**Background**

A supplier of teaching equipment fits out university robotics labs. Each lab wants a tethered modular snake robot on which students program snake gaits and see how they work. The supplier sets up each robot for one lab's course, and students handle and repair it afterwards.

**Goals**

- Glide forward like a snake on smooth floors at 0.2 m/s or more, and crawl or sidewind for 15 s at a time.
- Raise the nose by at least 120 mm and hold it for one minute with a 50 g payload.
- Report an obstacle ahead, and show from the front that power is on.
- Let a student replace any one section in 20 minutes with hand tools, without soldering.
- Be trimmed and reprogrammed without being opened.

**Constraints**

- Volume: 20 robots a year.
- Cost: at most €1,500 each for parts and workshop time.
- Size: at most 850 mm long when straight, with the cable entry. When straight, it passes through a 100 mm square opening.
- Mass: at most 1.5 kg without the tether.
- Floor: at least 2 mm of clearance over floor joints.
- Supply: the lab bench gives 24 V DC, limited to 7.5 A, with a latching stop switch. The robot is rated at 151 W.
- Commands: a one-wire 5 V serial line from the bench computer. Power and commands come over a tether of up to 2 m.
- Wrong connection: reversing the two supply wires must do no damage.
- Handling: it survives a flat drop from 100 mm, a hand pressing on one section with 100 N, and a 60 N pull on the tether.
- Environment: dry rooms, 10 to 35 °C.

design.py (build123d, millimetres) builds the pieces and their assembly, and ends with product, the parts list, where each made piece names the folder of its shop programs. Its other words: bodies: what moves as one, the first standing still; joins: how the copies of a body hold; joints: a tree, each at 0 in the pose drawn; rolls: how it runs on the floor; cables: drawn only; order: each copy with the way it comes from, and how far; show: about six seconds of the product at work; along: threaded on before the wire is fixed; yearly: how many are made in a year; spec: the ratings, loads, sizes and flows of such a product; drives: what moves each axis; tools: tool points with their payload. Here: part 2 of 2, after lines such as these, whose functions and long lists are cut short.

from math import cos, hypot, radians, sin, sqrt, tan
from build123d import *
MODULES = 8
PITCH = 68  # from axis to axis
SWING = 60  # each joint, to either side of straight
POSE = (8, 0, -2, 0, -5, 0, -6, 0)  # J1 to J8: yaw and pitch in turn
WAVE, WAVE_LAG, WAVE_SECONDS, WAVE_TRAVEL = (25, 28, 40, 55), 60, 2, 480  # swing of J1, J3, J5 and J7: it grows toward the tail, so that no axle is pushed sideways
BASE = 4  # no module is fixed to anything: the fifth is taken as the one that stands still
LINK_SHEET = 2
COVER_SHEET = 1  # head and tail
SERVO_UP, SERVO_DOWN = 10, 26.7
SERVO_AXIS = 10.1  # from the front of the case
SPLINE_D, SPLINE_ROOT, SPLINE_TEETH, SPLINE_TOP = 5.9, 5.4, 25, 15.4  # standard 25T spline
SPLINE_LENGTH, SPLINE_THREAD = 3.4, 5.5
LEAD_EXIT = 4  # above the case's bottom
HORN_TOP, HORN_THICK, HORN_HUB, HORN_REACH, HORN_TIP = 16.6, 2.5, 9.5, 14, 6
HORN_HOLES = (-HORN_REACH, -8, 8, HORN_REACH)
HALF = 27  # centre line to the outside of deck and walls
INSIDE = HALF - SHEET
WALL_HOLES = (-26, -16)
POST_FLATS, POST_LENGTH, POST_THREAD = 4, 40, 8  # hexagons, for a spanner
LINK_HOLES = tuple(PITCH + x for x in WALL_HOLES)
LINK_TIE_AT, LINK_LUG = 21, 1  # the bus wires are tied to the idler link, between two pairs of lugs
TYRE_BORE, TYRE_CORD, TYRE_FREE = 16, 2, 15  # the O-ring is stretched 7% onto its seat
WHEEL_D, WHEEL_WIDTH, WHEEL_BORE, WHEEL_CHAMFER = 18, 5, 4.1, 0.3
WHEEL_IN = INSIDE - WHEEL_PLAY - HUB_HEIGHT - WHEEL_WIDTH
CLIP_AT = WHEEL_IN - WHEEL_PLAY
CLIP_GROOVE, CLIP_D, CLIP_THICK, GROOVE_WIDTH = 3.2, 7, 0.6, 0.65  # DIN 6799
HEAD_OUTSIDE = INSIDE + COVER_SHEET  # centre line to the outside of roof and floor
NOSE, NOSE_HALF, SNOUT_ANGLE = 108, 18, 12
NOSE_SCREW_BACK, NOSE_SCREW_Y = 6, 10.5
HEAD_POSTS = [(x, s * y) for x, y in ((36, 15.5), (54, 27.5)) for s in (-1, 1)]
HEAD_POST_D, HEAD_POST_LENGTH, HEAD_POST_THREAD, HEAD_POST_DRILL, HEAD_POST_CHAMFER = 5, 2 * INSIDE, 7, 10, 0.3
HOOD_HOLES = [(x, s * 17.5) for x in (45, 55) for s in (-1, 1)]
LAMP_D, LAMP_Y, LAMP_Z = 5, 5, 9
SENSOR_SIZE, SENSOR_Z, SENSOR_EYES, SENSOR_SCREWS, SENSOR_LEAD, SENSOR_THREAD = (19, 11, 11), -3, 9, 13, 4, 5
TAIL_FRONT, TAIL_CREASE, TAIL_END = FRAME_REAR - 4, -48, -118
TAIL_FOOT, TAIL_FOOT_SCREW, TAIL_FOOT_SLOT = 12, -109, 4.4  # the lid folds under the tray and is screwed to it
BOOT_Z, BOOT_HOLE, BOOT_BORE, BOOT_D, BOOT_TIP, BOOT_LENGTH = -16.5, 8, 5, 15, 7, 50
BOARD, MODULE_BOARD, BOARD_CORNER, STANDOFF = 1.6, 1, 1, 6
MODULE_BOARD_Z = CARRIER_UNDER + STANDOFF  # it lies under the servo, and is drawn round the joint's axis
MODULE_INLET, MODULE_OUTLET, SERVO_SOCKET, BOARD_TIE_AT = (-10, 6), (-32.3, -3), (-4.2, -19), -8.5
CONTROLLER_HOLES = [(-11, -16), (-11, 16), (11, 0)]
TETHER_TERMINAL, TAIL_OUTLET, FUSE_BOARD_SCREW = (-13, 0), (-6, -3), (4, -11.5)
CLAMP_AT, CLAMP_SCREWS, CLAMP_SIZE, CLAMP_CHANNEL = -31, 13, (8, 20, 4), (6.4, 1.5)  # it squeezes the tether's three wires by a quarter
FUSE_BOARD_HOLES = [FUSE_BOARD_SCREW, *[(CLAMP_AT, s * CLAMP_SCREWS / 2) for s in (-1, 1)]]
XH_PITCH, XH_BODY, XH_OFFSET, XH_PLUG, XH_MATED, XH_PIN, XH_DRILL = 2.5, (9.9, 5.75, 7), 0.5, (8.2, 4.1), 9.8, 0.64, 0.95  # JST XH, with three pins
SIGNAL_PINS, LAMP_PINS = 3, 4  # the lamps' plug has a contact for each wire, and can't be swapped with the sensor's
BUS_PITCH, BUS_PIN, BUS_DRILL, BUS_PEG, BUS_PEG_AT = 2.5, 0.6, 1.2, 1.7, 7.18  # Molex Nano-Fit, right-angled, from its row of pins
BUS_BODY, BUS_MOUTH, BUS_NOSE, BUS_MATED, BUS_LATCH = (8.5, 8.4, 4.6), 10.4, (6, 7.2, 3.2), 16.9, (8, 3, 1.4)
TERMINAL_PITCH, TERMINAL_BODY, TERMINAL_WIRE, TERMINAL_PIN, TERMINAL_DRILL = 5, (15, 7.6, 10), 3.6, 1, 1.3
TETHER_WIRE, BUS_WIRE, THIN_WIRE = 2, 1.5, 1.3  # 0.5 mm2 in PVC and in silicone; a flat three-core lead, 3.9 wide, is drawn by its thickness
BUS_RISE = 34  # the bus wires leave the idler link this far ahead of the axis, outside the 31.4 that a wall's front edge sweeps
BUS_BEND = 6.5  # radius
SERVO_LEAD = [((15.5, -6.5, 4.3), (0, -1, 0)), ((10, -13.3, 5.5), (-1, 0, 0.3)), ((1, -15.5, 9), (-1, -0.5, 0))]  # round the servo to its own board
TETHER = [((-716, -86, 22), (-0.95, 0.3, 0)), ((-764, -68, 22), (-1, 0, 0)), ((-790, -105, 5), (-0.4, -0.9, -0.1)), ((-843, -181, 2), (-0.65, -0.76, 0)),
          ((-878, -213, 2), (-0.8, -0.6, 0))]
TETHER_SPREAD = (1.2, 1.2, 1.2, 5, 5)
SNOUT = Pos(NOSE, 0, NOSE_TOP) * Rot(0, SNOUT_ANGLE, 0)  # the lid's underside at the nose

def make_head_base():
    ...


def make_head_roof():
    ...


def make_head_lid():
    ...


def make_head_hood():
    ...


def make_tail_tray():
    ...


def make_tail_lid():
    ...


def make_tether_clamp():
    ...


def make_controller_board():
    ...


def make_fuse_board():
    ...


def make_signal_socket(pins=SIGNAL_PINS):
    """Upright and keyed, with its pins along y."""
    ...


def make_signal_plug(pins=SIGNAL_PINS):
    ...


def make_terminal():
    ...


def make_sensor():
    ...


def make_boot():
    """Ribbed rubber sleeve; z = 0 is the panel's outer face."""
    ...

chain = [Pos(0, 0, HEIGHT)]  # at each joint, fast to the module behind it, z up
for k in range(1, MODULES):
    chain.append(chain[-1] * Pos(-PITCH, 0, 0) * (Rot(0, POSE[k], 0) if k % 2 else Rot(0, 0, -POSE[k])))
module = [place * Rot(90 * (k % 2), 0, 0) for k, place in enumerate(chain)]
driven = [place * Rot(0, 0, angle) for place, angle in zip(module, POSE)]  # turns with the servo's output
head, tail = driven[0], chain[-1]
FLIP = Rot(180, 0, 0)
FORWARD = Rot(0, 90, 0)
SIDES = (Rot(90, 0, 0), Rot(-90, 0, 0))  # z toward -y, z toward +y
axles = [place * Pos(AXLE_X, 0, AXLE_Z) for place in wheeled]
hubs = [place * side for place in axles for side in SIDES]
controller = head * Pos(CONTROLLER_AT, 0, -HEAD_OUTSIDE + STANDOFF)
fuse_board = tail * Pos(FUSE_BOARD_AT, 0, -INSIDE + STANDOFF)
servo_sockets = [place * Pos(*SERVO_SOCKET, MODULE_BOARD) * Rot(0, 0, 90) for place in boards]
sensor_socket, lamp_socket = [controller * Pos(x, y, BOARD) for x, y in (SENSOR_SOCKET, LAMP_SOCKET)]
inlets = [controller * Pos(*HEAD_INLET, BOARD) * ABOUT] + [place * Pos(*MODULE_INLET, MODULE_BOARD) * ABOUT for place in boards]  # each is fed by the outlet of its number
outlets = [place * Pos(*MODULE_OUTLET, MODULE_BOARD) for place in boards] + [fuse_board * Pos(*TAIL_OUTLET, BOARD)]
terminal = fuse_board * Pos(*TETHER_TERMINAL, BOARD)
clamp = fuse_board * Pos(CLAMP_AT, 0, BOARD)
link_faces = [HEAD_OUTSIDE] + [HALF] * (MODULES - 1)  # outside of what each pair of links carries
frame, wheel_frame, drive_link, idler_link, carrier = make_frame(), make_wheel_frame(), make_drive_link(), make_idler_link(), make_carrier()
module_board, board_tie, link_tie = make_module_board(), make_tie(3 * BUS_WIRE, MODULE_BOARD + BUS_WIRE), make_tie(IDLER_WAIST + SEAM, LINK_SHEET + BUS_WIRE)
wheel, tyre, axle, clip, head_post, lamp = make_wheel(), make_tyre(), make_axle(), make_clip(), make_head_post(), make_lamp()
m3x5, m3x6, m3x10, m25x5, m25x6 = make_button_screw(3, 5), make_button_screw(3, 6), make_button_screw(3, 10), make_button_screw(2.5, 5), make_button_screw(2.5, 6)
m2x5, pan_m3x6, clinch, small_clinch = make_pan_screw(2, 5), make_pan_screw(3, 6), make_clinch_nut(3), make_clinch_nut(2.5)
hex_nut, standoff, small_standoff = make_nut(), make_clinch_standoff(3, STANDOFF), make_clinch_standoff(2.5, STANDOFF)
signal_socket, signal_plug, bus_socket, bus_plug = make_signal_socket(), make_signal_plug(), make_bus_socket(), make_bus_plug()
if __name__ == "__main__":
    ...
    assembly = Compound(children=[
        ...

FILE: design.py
        *[d * Pos(x, 0, HALF + HORN_TOP + LINK_SHEET) * m2x5 for d in driven for x in HORN_HOLES],  # Horn screw
        *[d * Pos(0, 0, -INSIDE) * idler_link for d in driven],  # Idler link
        *[d * Pos(LINK_TIE_AT, 0, -INSIDE) * link_tie for d in driven],  # Link tie
        *[d * Pos(x, 0, INSIDE - LINK_SHEET) * FLIP * clinch for d in driven for x in LINK_HOLES],  # Drive link nut
        *[d * Pos(x, 0, LINK_SHEET - INSIDE) * clinch for d in driven for x in LINK_HOLES],  # Idler link nut
        *[d * Pos(x, 0, face) * m3x5 for d, face in zip(driven, link_faces) for x in LINK_HOLES],  # Drive link screw
        *[d * Pos(x, 0, -face) * FLIP * m3x5 for d, face in zip(driven, link_faces) for x in LINK_HOLES],  # Idler link screw
        *[a * SIDES[0] * axle for a in axles],  # Axle
        *[h * Pos(0, 0, WHEEL_IN) * wheel for h in hubs],  # Wheel
        *[h * Pos(0, 0, WHEEL_IN + WHEEL_WIDTH / 2) * tyre for h in hubs],  # Tyre
        *[h * Pos(0, 0, CLIP_AT - CLIP_THICK) * clip for h in hubs],  # Axle clip
        head * make_head_base(),  # Head base-1
        head * make_head_roof(),  # Head roof-1
        head * make_head_lid(),  # Head lid-1
        head * Pos(0, 0, HEAD_OUTSIDE) * make_head_hood(),  # Head hood-1
        *[head * Pos(x, y, -INSIDE) * head_post for x, y in HEAD_POSTS],  # Head post
        *[head * Pos(x, y, -HEAD_OUTSIDE) * FLIP * m3x6 for x, y in HEAD_POSTS],  # Head base screw
        *[head * Pos(x, y, HEAD_OUTSIDE) * m3x6 for x, y in HEAD_POSTS],  # Head roof screw
        *[head * SNOUT * Pos(-NOSE_SCREW_BACK, s * NOSE_SCREW_Y, -COVER_SHEET) * FLIP * clinch for s in (-1, 1)],  # Snout nut
        *[head * SNOUT * Pos(-NOSE_SCREW_BACK, s * NOSE_SCREW_Y, COVER_SHEET) * m3x5 for s in (-1, 1)],  # Snout screw
        *[head * Pos(x, y, INSIDE) * FLIP * small_clinch for x, y in HOOD_HOLES],  # Hood nut
        *[head * Pos(x, y, HEAD_OUTSIDE + COVER_SHEET) * m25x5 for x, y in HOOD_HOLES],  # Hood screw
        head * Pos(NOSE, 0, SENSOR_Z) * FORWARD * make_sensor(),  # Nose sensor-1
        *[head * Pos(NOSE - COVER_SHEET, s * SENSOR_SCREWS / 2, SENSOR_Z) * FORWARD * FLIP * m2x5 for s in (-1, 1)],  # Sensor screw
        *[head * Pos(NOSE - COVER_SHEET - 1, s * LAMP_Y, LAMP_Z) * FORWARD * lamp for s in (-1, 1)],  # Nose lamp
        controller * make_controller_board(),  # Controller board-1
        *[controller * Pos(x, y, -STANDOFF) * standoff for x, y in CONTROLLER_HOLES],  # Controller standoff
        *[controller * Pos(x, y, BOARD) * m3x5 for x, y in CONTROLLER_HOLES],  # Controller screw
        *[place * signal_socket for place in servo_sockets + [sensor_socket]],  # Signal socket
        *[place * signal_plug for place in servo_sockets + [sensor_socket]],  # Signal plug
        lamp_socket * make_signal_socket(LAMP_PINS),  # Lamp socket-1
        lamp_socket * make_signal_plug(LAMP_PINS),  # Lamp plug-1
        *[place * bus_socket for pair in zip(inlets, outlets) for place in pair],  # Bus socket
        *[place * bus_plug for pair in zip(inlets, outlets) for place in pair],  # Bus plug
        tail * make_tail_tray(),  # Tail tray-1
        tail * make_tail_lid(),  # Tail lid-1
        *[tail * side * Pos(x, 0, INSIDE - COVER_SHEET) * FLIP * clinch for side in (FLIP, Pos()) for x in WALL_HOLES],  # Tail nut
        *[tail * side * Pos(x, 0, HALF) * m3x5 for side in (FLIP, Pos()) for x in WALL_HOLES],  # Tail screw
        tail * Pos(TAIL_FOOT_SCREW, 0, COVER_SHEET - INSIDE) * clinch,  # Tail foot nut-1
        tail * Pos(TAIL_FOOT_SCREW, 0, -INSIDE - COVER_SHEET) * FLIP * m3x5,  # Tail foot screw-1
        fuse_board * make_fuse_board(),  # Fuse board-1
        *[fuse_board * Pos(x, y, -STANDOFF) * standoff for x, y in FUSE_BOARD_HOLES],  # Fuse board standoff
        fuse_board * Pos(*FUSE_BOARD_SCREW, BOARD) * m3x5,  # Fuse board screw-1
        terminal * make_terminal(),  # Tether terminal-1
        tail * Pos(TAIL_END, 0, BOOT_Z) * Rot(0, -90, 0) * make_boot(),  # Tether boot-1
        clamp * make_tether_clamp(),  # Tether clamp-1
        *[clamp * Pos(0, s * CLAMP_SCREWS / 2, CLAMP_SIZE[2]) * m3x10 for s in (-1, 1)],  # Clamp screw
    ])


# ---------------------------------------------------------------- Product


def point(place, x=0, y=0, z=0):
    return [round(v, 3) for v in (place * Pos(x, y, z)).position]


def way(place, x=0, y=0, z=0):
    return [round(v, 5) for v in ((place * Pos(x, y, z)).position - place.position).normalized()]


def copies(name, count=1, group=0):
    """The names of one group of that many copies."""
    return [f"{name}-{group * count + k + 1}" for k in range(count)]


def put(names, place, direction, travel):
    return {"put": names, "from": way(place, *direction), "travel": travel}


def put_by(names, place, *moves):
    """Along several straight moves, listed from its place outward."""
    return {"put": names, "path": [[round(b - a, 3) for a, b in zip(point(place), point(place, *move))] for move in moves]}


def made(folder, material="aluminium 5052-H32", finish="aluminium"):
    return {"folder": folder, "material": material, "finish": finish}


def tapped(d, pitch, start, end):
    return {"male": False, "d": d, "pitch": pitch, "from": start, "to": end}


def flanged(length, grams):
    return {"bought": f"flanged button head screw M3 x {length}, ISO 7380-2, stainless", "material": "stainless steel", "finish": "stainless steel", "grams": grams,
            "threads": [{"male": True, "d": 3, "pitch": 0.5, "from": [0, 0, 0], "to": [0, 0, -length]}]}


UP, DOWN, AHEAD, BEHIND = (0, 0, 1), (0, 0, -1), (1, 0, 0), (-1, 0, 0)
STALL = 1.1  # N m at 6 V; a third of it in steady use
SERVO_VOLTS, SERVO_AMPS, BUS_VOLTS, BUS_AMPS = 6, 2.5, 24, 6.3  # a stalled servo, and the bus with all eight stalled
SERVO = f"hobby servo standard 55 g, metal gears 250:1, potentiometer feedback, {SERVO_VOLTS} V {SERVO_AMPS} A, {STALL} N m"
SCREW = {"bought": "ISO7380 M3x6", "finish": "stainless steel"}
CLINCH = {"bought": "CLINCH M3"}
TIE = {"bought": "nylon cable tie, 2.5 wide, drawn tight and cut off", "material": "pa66", "finish": "black plastic", "grams": 0.15}
BLACK_NYLON = {"material": "pa66", "finish": "black plastic"}

pieces = {
    "Frame": made("frame"), "Wheel frame": made("wheel_frame"), "Drive link": made("drive_link"), "Idler link": made("idler_link"), "Carrier": made("carrier"),
    "Head base": made("head_base"), "Head roof": made("head_roof"), "Head lid": made("head_lid"), "Head hood": made("head_hood"),
    "Tail tray": made("tail_tray"), "Tail lid": made("tail_lid"),
    "Pivot spacer": made("pivot_spacer", "aluminium 6061-T6"),
    "Wheel": made("wheel", "acetal (POM)", "black plastic"),
    "Axle": made("axle", "aluminium 7075-T6"),
    "Tether clamp": made("tether_clamp", "PA12", "grey plastic"),
    "Head post": {**made("head_post", "aluminium 6061-T6"),
                  "threads": [tapped(3, 0.5, [0, 0, 0], [0, 0, HEAD_POST_THREAD]), tapped(3, 0.5, [0, 0, HEAD_POST_LENGTH], [0, 0, HEAD_POST_LENGTH - HEAD_POST_THREAD])]},
    **{name: made(name.lower().replace(" ", "_"), "FR4", "#101f3c plastic") for name in ("Module board", "Controller board", "Fuse board")},
    "Servo case": {"bought": SERVO, "material": "pa6, glass-filled", "finish": "black plastic", "grams": 53.8},
    "Servo output": {"bought": SERVO, "material": "brass", "finish": "brass", "grams": 1.2, "threads": [tapped(3, 0.5, [0, 0, SPLINE_TOP], [0, 0, SPLINE_TOP - SPLINE_THREAD])]},
    "Servo horn": {"bought": "servo horn 25T, two arms, aluminium, tapped M2", "material": "aluminium", "finish": "black paint", "grams": 1.7,
                   "threads": [tapped(2, 0.4, [x, 0, HORN_TOP], [x, 0, HORN_TOP - HORN_THICK]) for x in HORN_HOLES]},
    "Post": {"bought": f"hexagon standoff M2.5 x {POST_LENGTH}, female-female, {POST_FLATS} across flats, aluminium", "material": "aluminium", "finish": "aluminium", "grams": 1.3,
             "threads": [tapped(2.5, 0.45, [0, 0, 0], [0, 0, POST_THREAD]), tapped(2.5, 0.45, [0, 0, POST_LENGTH], [0, 0, POST_LENGTH - POST_THREAD])]},
    "Pivot bush": {"bought": "flanged plain bush 6 x 8 x 4, flange 12, plastic", "material": "filled pa6 with solid lubricant", "finish": "dark grey plastic", "grams": 0.22},
    "Pivot screw": flanged(16, 1.05), "Servo screw": flanged(8, 0.69),
    "Servo nut": {"bought": "ISO4032 M3", "finish": "stainless steel"},  # with threadlocker; 0.2 N m only, as it clamps the servo's plastic ear
    **{name: {**SCREW, "bought": "ISO7380 M2.5x6"} for name in ("Deck screw", "Carrier screw")},
    "Hood screw": {**SCREW, "bought": "ISO7380 M2.5x5"}, "Module board screw": {**SCREW, "bought": "ISO7380 M2.5x4"}, "Clamp screw": {**SCREW, "bought": "ISO7380 M3x10"},
    **{name: {**SCREW, "bought": "ISO7380 M3x5"} for name in ("Drive link screw", "Idler link screw", "Snout screw", "Tail screw", "Tail foot screw", "Controller screw", "Fuse board screw")},
    "Head base screw": SCREW, "Head roof screw": SCREW,
    "Spline screw": {"bought": "ISO7045 M3x6", "finish": "blackened steel"},
    "Horn screw": {**SCREW, "bought": "ISO7045 M2x5"}, "Sensor screw": {**SCREW, "bought": "ISO7045 M2x5"},
    **{name: CLINCH for name in ("Pivot nut", "Drive link nut", "Idler link nut", "Snout nut", "Tail nut", "Tail foot nut")},
    "Hood nut": {"bought": "CLINCH M2.5"},
    "Module board standoff": {"bought": f"STANDOFF M2.5x{STANDOFF}"},
    "Controller standoff": {"bought": f"STANDOFF M3x{STANDOFF}"}, "Fuse board standoff": {"bought": f"STANDOFF M3x{STANDOFF}"},
    "Tyre": {"bought": f"silicone O-ring {TYRE_FREE} x {TYRE_CORD}, drawn as stretched on its seat", "material": "silicone", "finish": "black rubber", "grams": 0.2},
    "Axle clip": {"bought": f"DIN6799 {CLIP_GROOVE}"},
    "Board tie": TIE, "Link tie": TIE,
    "Nose sensor": {"bought": "infrared obstacle sensor, twin lens, 5 V 20 mA, three-core lead", "material": "abs", "finish": "black plastic", "grams": 3,
                    "threads": [tapped(2, 0.4, [0, s * SENSOR_SCREWS / 2, 0], [0, s * SENSOR_SCREWS / 2, SENSOR_THREAD]) for s in (-1, 1)]},
    "Nose lamp": {"bought": "LED 5", "finish": "#f2cf72 plastic"},
    "Signal socket": {"bought": "JST XH board socket, 3 pins, 3 A", "grams": 0.3, **BLACK_NYLON},
    "Signal plug": {"bought": "JST XH plug, 3 contacts, 3 A", "grams": 0.25, **BLACK_NYLON},
    "Lamp socket": {"bought": f"JST XH board socket, {LAMP_PINS} pins, 3 A", "grams": 0.4, **BLACK_NYLON},
    "Lamp plug": {"bought": f"JST XH plug, {LAMP_PINS} contacts, 3 A", "grams": 0.33, **BLACK_NYLON},
    "Bus socket": {"bought": "Molex Nano-Fit board socket, right-angled, 3 pins, 8 A", "grams": 0.4, **BLACK_NYLON},
    "Bus plug": {"bought": "Molex Nano-Fit plug with latch, 3 contacts, 8 A", "grams": 0.4, **BLACK_NYLON},
    "Tether terminal": {"bought": "screw terminal MX126-5.0, 3 poles, 2.5 mm2, 10 A", "material": "pa66", "finish": "green plastic", "grams": 2.7},
    "Tether boot": {"bought": "cable bend-relief boot for an 8 mm hole, bore 5, rubber", "material": "rubber", "finish": "#2b1c12 rubber", "grams": 6},
}

FIXED = {"Servo case": 1, "Servo screw": 4, "Servo nut": 4, "Post": 4, "Deck screw": 4, "Carrier": 1, "Carrier screw": 4, "Pivot nut": 1, "Pivot spacer": 1, "Pivot screw": 1,
         "Module board": 1, "Module board standoff": 2, "Module board screw": 2, "Board tie": 1, "Signal socket": 1, "Signal plug": 1}
TURNING = {"Servo output": 1, "Servo horn": 1, "Spline screw": 1, "Drive link": 1, "Horn screw": 4, "Idler link": 1, "Pivot bush": 1, "Link tie": 1,
           "Drive link nut": 2, "Idler link nut": 2, "Drive link screw": 2, "Idler link screw": 2}
HEAD = {"Head base": 1, "Head roof": 1, "Head lid": 1, "Head hood": 1, "Head post": 4, "Head base screw": 4, "Head roof screw": 4, "Snout nut": 2, "Snout screw": 2,
        "Hood nut": 4, "Hood screw": 4, "Nose sensor": 1, "Sensor screw": 2, "Nose lamp": 2, "Controller board": 1, "Controller standoff": 3, "Controller screw": 3}
TAIL = {"Tail tray": 1, "Tail lid": 1, "Tail nut": 4, "Tail screw": 4, "Fuse board": 1, "Fuse board standoff": 3, "Fuse board screw": 1, "Tether terminal": 1,
        "Tether boot": 1, "Tether clamp": 1, "Clamp screw": 2, "Tail foot nut": 1, "Tail foot screw": 1}


def every(kinds, group=0):
    return [copy for name, count in kinds.items() for copy in copies(name, count, group)]


def at_inlet(kind, k):
    """The bus socket or plug at the front end of jumper k."""
    return copies(f"Bus {kind}", 2, k)[0]


def at_outlet(kind, k):
    return copies(f"Bus {kind}", 2, k)[1]


def at_nose(kind):
    return copies(f"Signal {kind}", 1, MODULES) + copies(f"Lamp {kind}")


def idler_link_steps(k):
    """Idler link k is screwed into what lies ahead of its joint while that is still open."""
    return [put([f"@idler link {k + 1}"], driven[k], BEHIND, 40), put(copies("Idler link screw", 2, k), driven[k], DOWN, 10)]


link = ["head"] + [f"module {k + 1}" for k in range(MODULES)]  # joint k turns link k against link k + 1
bodies = {link[BASE + 1]: [], "head": every(HEAD) + at_nose("socket") + at_nose("plug")}
# Every screw in metal goes in with medium threadlocker; the joins leave it out
# Each jumper comes with its two plugs crimped on, and none is threaded through anything; the order lists the plugs alone
joins, joints, drives, order = [], [], [], []

for k, d in enumerate(driven):
    order.append({"group": f"idler link {k + 1}", "steps": [
        {"put": copies("Idler link", 1, k)}, put(copies("Idler link nut", 2, k), d, UP, 10), put(copies("Pivot bush", 1, k), d, DOWN, 10)]})

for k, (m, d) in enumerate(zip(module, driven)):
    n, pair = k + 1, k // 2
    own = lambda name: copies(name, {**FIXED, **TURNING}[name], k)
    own_frame = copies("Frame" if k % 2 else "Wheel frame", 1, pair)
    sockets = own("Signal socket") + [at_inlet("socket", n), at_outlet("socket", k)]
    bodies.setdefault(link[n], []).extend(own_frame + every(FIXED, k) + [at_outlet(kind, k) for kind in ("socket", "plug")])
    bodies[link[k]].extend(every(TURNING, k) + [at_inlet(kind, k) for kind in ("socket", "plug")])
    on, moves, sense = (link[n], link[k], 1) if k <= BASE else (link[k], link[n], -1)
    joints.append({"name": f"J{n}", "type": "hinge", "on": on, "moves": moves, "at": point(m), "axis": way(m, z=sense), "range": [-SWING - POSE[k], SWING - POSE[k]]})
    drives.append({"joint": f"J{n}", "by": [f"Servo case-{n}", f"Servo output-{n}"], "rated": round(STALL / 3, 2), "peak": STALL, "speed": 350, "brake": False})
    joins += [[copy, f"Carrier-{n}", "press"] for copy in own("Pivot nut") + own("Module board standoff")]
    joins += [[f"Pivot bush-{n}", f"Idler link-{n}", "press"], [f"Link tie-{n}", f"Idler link-{n}", "tie"], [f"Board tie-{n}", f"Module board-{n}", "tie"]]
    joins += [[nut, f"{name}-{n}", "press"] for name in ("Drive link", "Idler link") for nut in own(f"{name} nut")]
    joins += [[copy, f"Module board-{n}", "solder"] for copy in sockets]

    running_gear = []
    if k % 2 == 0:
        bodies[link[n]] += copies("Axle", 1, pair) + copies("Axle clip", 2, pair)
        for w in (2 * pair + 1, 2 * pair + 2):
            hub = hubs[w - 1]
            bodies[f"wheel {w}"] = [f"Wheel-{w}", f"Tyre-{w}"]
            joints.append({"name": f"wheel {w}", "type": "hinge", "on": link[n], "moves": f"wheel {w}", "at": point(hub, z=WHEEL_IN + WHEEL_WIDTH / 2), "axis": way(m, y=1)})
            order.append({"group": f"wheel {w}", "steps": [{"put": [f"Wheel-{w}"]}, put([f"Tyre-{w}"], hub, UP, 10)]})
            running_gear.append(put([f"@wheel {w}"], m, DOWN, 20))
        running_gear += [put(copies("Axle", 1, pair), m, (0, 1, 0), 60), put(copies("Axle clip", 2, pair), m, BEHIND, 8)]
    order += [
        {"group": f"board {n}", "steps": [
            {"put": own("Module board")}, put(sockets, m, UP, 10), put_by([at_outlet("plug", k)], m, (7, 0, 0), (0, 0, 10)), {"put": own("Board tie"), "in_place": "tied"}]},
        {"group": f"carrier {n}", "steps": [
            {"put": own("Carrier")}, put(own("Pivot nut"), m, UP, 10), put(own("Module board standoff"), m, DOWN, 10), put([f"@board {n}"], m, UP, 15),
            put(own("Module board screw"), m, UP, 15)]},
        {"group": f"drive link {n}", "steps": [{"put": own("Drive link")}, put(own("Drive link nut"), d, DOWN, 10)]},
        {"group": link[n], "steps": [
            {"put": own_frame}, *(idler_link_steps(n) if n < MODULES else []),
            put(own("Servo case") + own("Servo output"), m, UP, 35), put(own("Servo screw"), m, UP, 20), put(own("Servo nut"), m, DOWN, 60),
            put(own("Post"), m, DOWN, 60), put(own("Deck screw"), m, UP, 20),
            put([f"@carrier {n}"], m, DOWN, 35), put(own("Carrier screw"), m, DOWN, 25), put_by(own("Signal plug"), m, (0, 0, 7), (0, 4.5, 0), (0, 0, 5), (30, 0, 0)), *running_gear,
            put(own("Servo horn"), d, UP, 10), put(own("Spline screw"), d, UP, 10), put([f"@drive link {n}"], d, UP, 30), put(own("Horn screw"), d, UP, 10)]},
    ]
bodies[link[-1]] += every(TAIL) + [end(kind, MODULES) for end in (at_inlet, at_outlet) for kind in ("socket", "plug")]

joins += [[copy, "Head base-1", "press"] for copy in copies("Snout nut", 2) + copies("Controller standoff", 3)]
joins += [[copy, "Head roof-1", "press"] for copy in copies("Hood nut", 4)]
joins += [[copy, "Head base-1", "glue"] for copy in copies("Nose lamp", 2)]
joins += [[copy, "Controller board-1", "solder"] for copy in at_nose("socket") + [at_inlet("socket", 0)]]
joins += [[copy, "Fuse board-1", "solder"] for copy in (at_outlet("socket", MODULES), "Tether terminal-1")]
joins += [[plug, socket, "press"] for kind, count in (("Signal", MODULES + 1), ("Lamp", 1), ("Bus", 2 * MODULES + 2))
          for plug, socket in zip(copies(f"{kind} plug", count), copies(f"{kind} socket", count))]
joins += [[copy, "Tail tray-1", "press"] for copy in copies("Tail nut", 2) + copies("Tail foot nut") + copies("Fuse board standoff", 3)]
joins += [[copy, "Tail lid-1", "press"] for copy in copies("Tail nut", 2, 1)]
joins += [["Tether boot-1", "Tail lid-1", "snap"]]

order += [
    {"group": "controller", "steps": [{"put": ["Controller board-1"]}, put(at_nose("socket") + [at_inlet("socket", 0)], head, UP, 10)]},
    {"group": "head roof", "steps": [{"put": ["Head roof-1"]}, put(copies("Hood nut", 4), head, DOWN, 10)]},
    {"group": "head", "steps": [
        {"put": ["Head base-1"]}, put(copies("Snout nut", 2), head * SNOUT, DOWN, 5), put(copies("Controller standoff", 3), head, DOWN, 15), *idler_link_steps(0),
        put(["Nose sensor-1"], head, AHEAD, 10), put(copies("Sensor screw", 2), head, BEHIND, 10), put(copies("Nose lamp", 2), head, BEHIND, 15),
        put(["@controller"], head, UP, 55), put(copies("Controller screw", 3), head, UP, 50), put(at_nose("plug"), head, UP, 45),
        put(copies("Head post", 4), head, UP, 60), put(copies("Head base screw", 4), head, DOWN, 10),
        put(["@head roof"], head, UP, 30), put(copies("Head roof screw", 4), head, UP, 10)]},
    {"group": "fuse board", "steps": [{"put": ["Fuse board-1"]}, put([at_outlet("socket", MODULES), "Tether terminal-1"], tail, UP, 10)]},
    {"group": "tail tray", "steps": [
        {"put": ["Tail tray-1"]}, put(copies("Tail nut", 2) + copies("Tail foot nut"), tail, UP, 10), put(copies("Fuse board standoff", 3), tail, DOWN, 10),
        put(["@fuse board"], tail, UP, 55), put(["Fuse board screw-1"], tail, UP, 50), put_by([at_outlet("plug", MODULES)], tail, (7, 0, 0), (0, 0, 50))]},
    {"group": "tail lid", "steps": [{"put": ["Tail lid-1"]}, put(copies("Tail nut", 2, 1), tail, DOWN, 10), put(["Tether boot-1"], tail, BEHIND, 10)]},
    {"put": [f"@{link[-1]}"]},
]
for k in range(MODULES - 1, -1, -1):
    # No fork has to fit: what lies ahead comes in clear of the drive link (1 of play between wall and post) and is laid on it. The spacer goes in last, through the bush.
    way_out = [(-7, 0, 0), (0, 0, 15), (30, 0, 0), (0, 0, 40)] if k == 0 else [(-20, 0, 0), (0, 0, -5), (0, 0, -30)]
    order += [
        put_by([f"@{link[k]}"], driven[k], (0, 0, 0.5), (45, 0, 0)), put(copies("Drive link screw", 2, k), driven[k], UP, 10),
        put(copies("Pivot spacer", 1, k), module[k], DOWN, 20), put(copies("Pivot screw", 1, k), module[k], DOWN, 20),
        put_by([at_inlet("plug", k)], module[k - 1] if k else head, *way_out), {"put": copies("Link tie", 1, k), "in_place": "tied"}]
order += [
    put(["Head lid-1"], head, AHEAD, 50), put(copies("Snout screw", 2), head * SNOUT, UP, 10), put(["Head hood-1"], head, UP, 15), put(copies("Hood screw", 4), head, UP, 10),
    put_by([at_inlet("plug", MODULES)], module[-1], (-25, 0, 0)), put_by(["@tail tray"], tail, (0, 0, 0.5), (-40, 0, 0)), put(copies("Tail screw", 2), tail, DOWN, 10),
    put(["Tether clamp-1"], tail, UP, 50), put(copies("Clamp screw", 2), tail, UP, 50),
    put(["@tail lid"], tail, BEHIND, 40), put(copies("Tail screw", 2, 1), tail, UP, 10), put(["Tail foot screw-1"], tail, DOWN, 10),
]


def stop(body, place, at, direction):
    return [body, point(place, *at), way(place, *direction)]


def at_plug(body, socket, side, direction):
    return stop(body, socket, (BUS_MATED, side * BUS_PITCH, BUS_BODY[2] / 2), direction)


def jumper(k, side):
    """One wire of the jumper across joint k: from the board's tie over the axis, down to the link's tie, and along the link under the sweep of the walls."""
    behind, ahead, y, on_link = link[k + 1], link[k], side * BUS_WIRE, LINK_SHEET - INSIDE + BUS_WIRE / 2
    on_board = MODULE_BOARD_Z + MODULE_BOARD + BUS_WIRE / 2
    stops = [
        at_plug(behind, outlets[k], side, AHEAD), stop(behind, module[k], (BOARD_TIE_AT, MODULE_OUTLET[1] + y, on_board), AHEAD),
        stop(behind, module[k], (-0.5, MODULE_OUTLET[1] / 2 + y, on_board + 0.5), (1, 0.1, 0)),
        stop(ahead, driven[k], (LINK_TIE_AT, y, on_link), AHEAD), stop(ahead, driven[k], (BUS_RISE - BUS_BEND, y, on_link), AHEAD)]
    if k == 0:  # half a twist on the way to the controller
        stops.append(stop(ahead, head, (LINK_HOLES[0] + 2, 0, on_link + 5 + y), (1, -0.25 * side, 0.2)))
    else:
        stops.append(stop(ahead, driven[k], (BUS_RISE, y, on_link + BUS_BEND), UP))
    if k % 2 == 0 and k > 0:  # across the rear of a pitch module
        stops.append(stop(ahead, module[k - 1], (BUS_RISE - PITCH, MODULE_INLET[1] - side * BUS_PITCH - 8, -2.5 - y), (0, 1, -0.4)))
    return stops + [at_plug(ahead, inlets[k], side, BEHIND)]


def from_the_nose(socket, y, *places):
    return [*[stop("head", head, at, BEHIND) for at in places], stop("head", socket, (XH_OFFSET, y, XH_MATED), DOWN)]


# Electrics
# 24 V bus, 6.3 A with all eight servos stalled, 1 to 2 A in motion: outside supply, limited to 7.5 A, whose latching stop switch cuts every drive
#   > tether, 3 x 0.5 mm2, 2 m at most > clamp, 10 A terminal, slow 7 A fuse, suppressor diode and 15 A polarity diode on the fuse board
#   > nine jumpers, 3 x 0.5 mm2 with an 8 A plug at each end, from board to board up to the controller. At 6.3 A the first module still has 21 V.
# Commands: the third wire is a one-wire serial line, 5 V, 115200 baud, from a computer's USB adapter at the supply to all nine microcontrollers.
#   It starts, stops and steers the gaits, trims each joint's zero and loads new firmware with the robot shut. The firmware is left out
# 6 V rails, one for each of J1 to J8, 3 A: resettable fuse (holds 0.3 A of the bus, a third of stall; opens from 0.6 A) > step-down converter on the module board
#   > XH plug, 3 A > the servo's lead (3 x 0.33 mm2: 0 V, 6 V, pulse), cut to 50 on every servo. It crosses no joint.
#   Each servo holds its motor driver and potentiometer; there are no brakes. The board's microcontroller makes the pulse and reads a 20 milliohm shunt:
#   after 2 s over 1.5 A, or 20 s over 0.85 A, it switches the converter off and reports it. So J4 rears the front half for a moment only.
# 5 V rails: a regulator on each module board for its microcontroller, 5 mA; on the controller, behind a 0.25 A fuse, 45 mA for microcontroller, sensor and lamps.
# Nose sensor: three-core lead (0 V, 5 V, signal) to the three-pin socket J2 of the controller. Nose lamps: two sleeved wires each to the four-pin J3, through 470 ohm resistors.
# Slack: each jumper is tied on both sides of its joint. It is left 40 long between the ties, needs 36 when straight and 39 at full swing,
#   and there bends at a radius of 4.5 or more and stays 1 clear of carrier, posts and walls. Jumpers are 85 or 95 long; the tail's is 45.
cables = []
for side, colour, (y, z) in ((1, "#6b2410 rubber", (1, -0.6)), (0, "#2b1c12 rubber", (0, 1.4)), (-1, "#2b1c12 rubber", (-1, -0.6))):  # 24 V, 0 V, data
    cables += [{"d": BUS_WIRE, "finish": colour, "through": jumper(k, side)} for k in range(MODULES)]
    cables.append({"d": BUS_WIRE, "finish": colour, "through": [at_plug(link[-1], outlets[-1], side, AHEAD), at_plug(link[-1], inlets[-1], side, BEHIND)]})
    strand = 1 if side > 0 else -1
    cables.append({"d": TETHER_WIRE, "finish": colour, "through": [
        stop(link[-1], terminal, (-1, side * TERMINAL_PITCH, TERMINAL_WIRE), BEHIND),
        *[stop(link[-1], clamp, (end * CLAMP_SIZE[0] / 2, side * TETHER_WIRE, CLAMP_CHANNEL[1] / 2), BEHIND) for end in (1, -1)],
        *[stop(link[-1], tail, (x, y, BOOT_Z + z), BEHIND) for x in (TAIL_END + 4, TAIL_END - BOOT_LENGTH)],
        *[[link[BASE + 1], list(Vector(at) + Vector(heading).cross(Vector(UP)).normalized() * strand * spread + Vector(0, 0, z + 0.6)), list(heading)]
          for (at, heading), spread in zip(TETHER, TETHER_SPREAD)]]})

for k in range(MODULES):
    lead = [((SERVO_AXIS, 0, HALF - SERVO_DOWN + LEAD_EXIT), AHEAD), *SERVO_LEAD]
    cables.append({"d": THIN_WIRE, "finish": "#2b1c12 rubber", "through": [
        *[stop(link[k + 1], module[k], *place) for place in lead], stop(link[k + 1], servo_sockets[k], (XH_OFFSET, 0, XH_MATED), DOWN)]})
cables.append({"d": THIN_WIRE, "finish": "black rubber", "through": from_the_nose(sensor_socket, 0, (NOSE, 0, SENSOR_Z), (NOSE - 3, 0, SENSOR_Z))})
for s in (-1, 1):
    for leg, pin in ((1.25, s * 1.5 * XH_PITCH), (-1.25, s * XH_PITCH / 2)):  # anodes on the outer contacts, cathodes on the inner
        cables.append({"d": 1, "finish": "black rubber", "through": from_the_nose(lamp_socket, pin, (NOSE - COVER_SHEET - 5, s * LAMP_Y, LAMP_Z + leg))})


def slither(share):
    """The yaw joints and the travel at that share of one wave along the body."""
    return {**{f"J{2 * k + 1}": round(swing * sin(radians(360 * share - WAVE_LAG * k)) - POSE[2 * k]) for k, swing in enumerate(WAVE)}, "roll": WAVE_TRAVEL * share}


STRAIGHT = {f"J{k + 1}": -POSE[k] for k in range(MODULES)}
product = {
    "name": "Tethered modular snake robot",
    "yearly": 20,
    "pieces": pieces,
    "bodies": bodies,
    "joins": joins,
    "joints": joints,
    "drives": drives,
    "tools": [{"on": "Head base-1", "at": point(head, NOSE, 0, SENSOR_Z), "payload_kg": 0.05}],
    "rolls": {"along": way(chain[BASE], x=1), "wheels": [[f"wheel {w}", f"Tyre-{w}"] for w in range(1, MODULES + 1)]},
    "cables": cables,
    "order": order,
    "show": [
        {"move": slither(0), "seconds": 0.4},
        *[{"move": slither(step / 8), "seconds": WAVE_SECONDS / 8, "steady": True} for step in range(1, 9)],
        {"move": STRAIGHT, "seconds": 0.5},
        {"move": {"J2": -36, "J4": 19, "J6": 15, "J8": -31}, "seconds": 0.6},  # two humps, as in crawling: nose and tail rest on the floor
        {"move": STRAIGHT, "seconds": 0.5},
        {"move": {"J2": 40}, "seconds": 0.5},  # the head rears and looks round
        {"move": {"J1": 35}, "seconds": 0.4},
        {"move": {"J1": -45}, "seconds": 0.6},
        {"move": {f"J{k + 1}": 0 for k in range(MODULES)}, "seconds": 0.7},
    ],
    "spec": {
        "grams": 1000,
        "volts": BUS_VOLTS, "watts": round(BUS_VOLTS * BUS_AMPS),
        "loads": [
            *[{"joint": f"J{k + 1}", "newton_metres": STALL} for k in range(MODULES)],
            {"on": "Tail tray-1", "newtons": 13, "way": way(tail, *UP), "at": point(tail, TAIL_FOOT_SCREW, 0, -INSIDE)},  # what turns J8 back
            {"on": f"Axle-{BASE // 2 + 1}", "newtons": 100, "way": list(UP), "at": point(axles[BASE // 2])},  # the floor, under a hand on that module
            {"on": f"Wheel-{BASE + 1}", "newtons": 200, "way": list(UP), "at": point(hubs[BASE], 0, -TYRE_BORE / 2, WHEEL_IN + WHEEL_WIDTH / 2)},  # a drop of 10 cm
            {"on": "Tether clamp-1", "newtons": 60, "way": way(tail, *BEHIND), "at": point(clamp, z=CLAMP_CHANNEL[1])},  # a snagged tether
        ],
    },
}
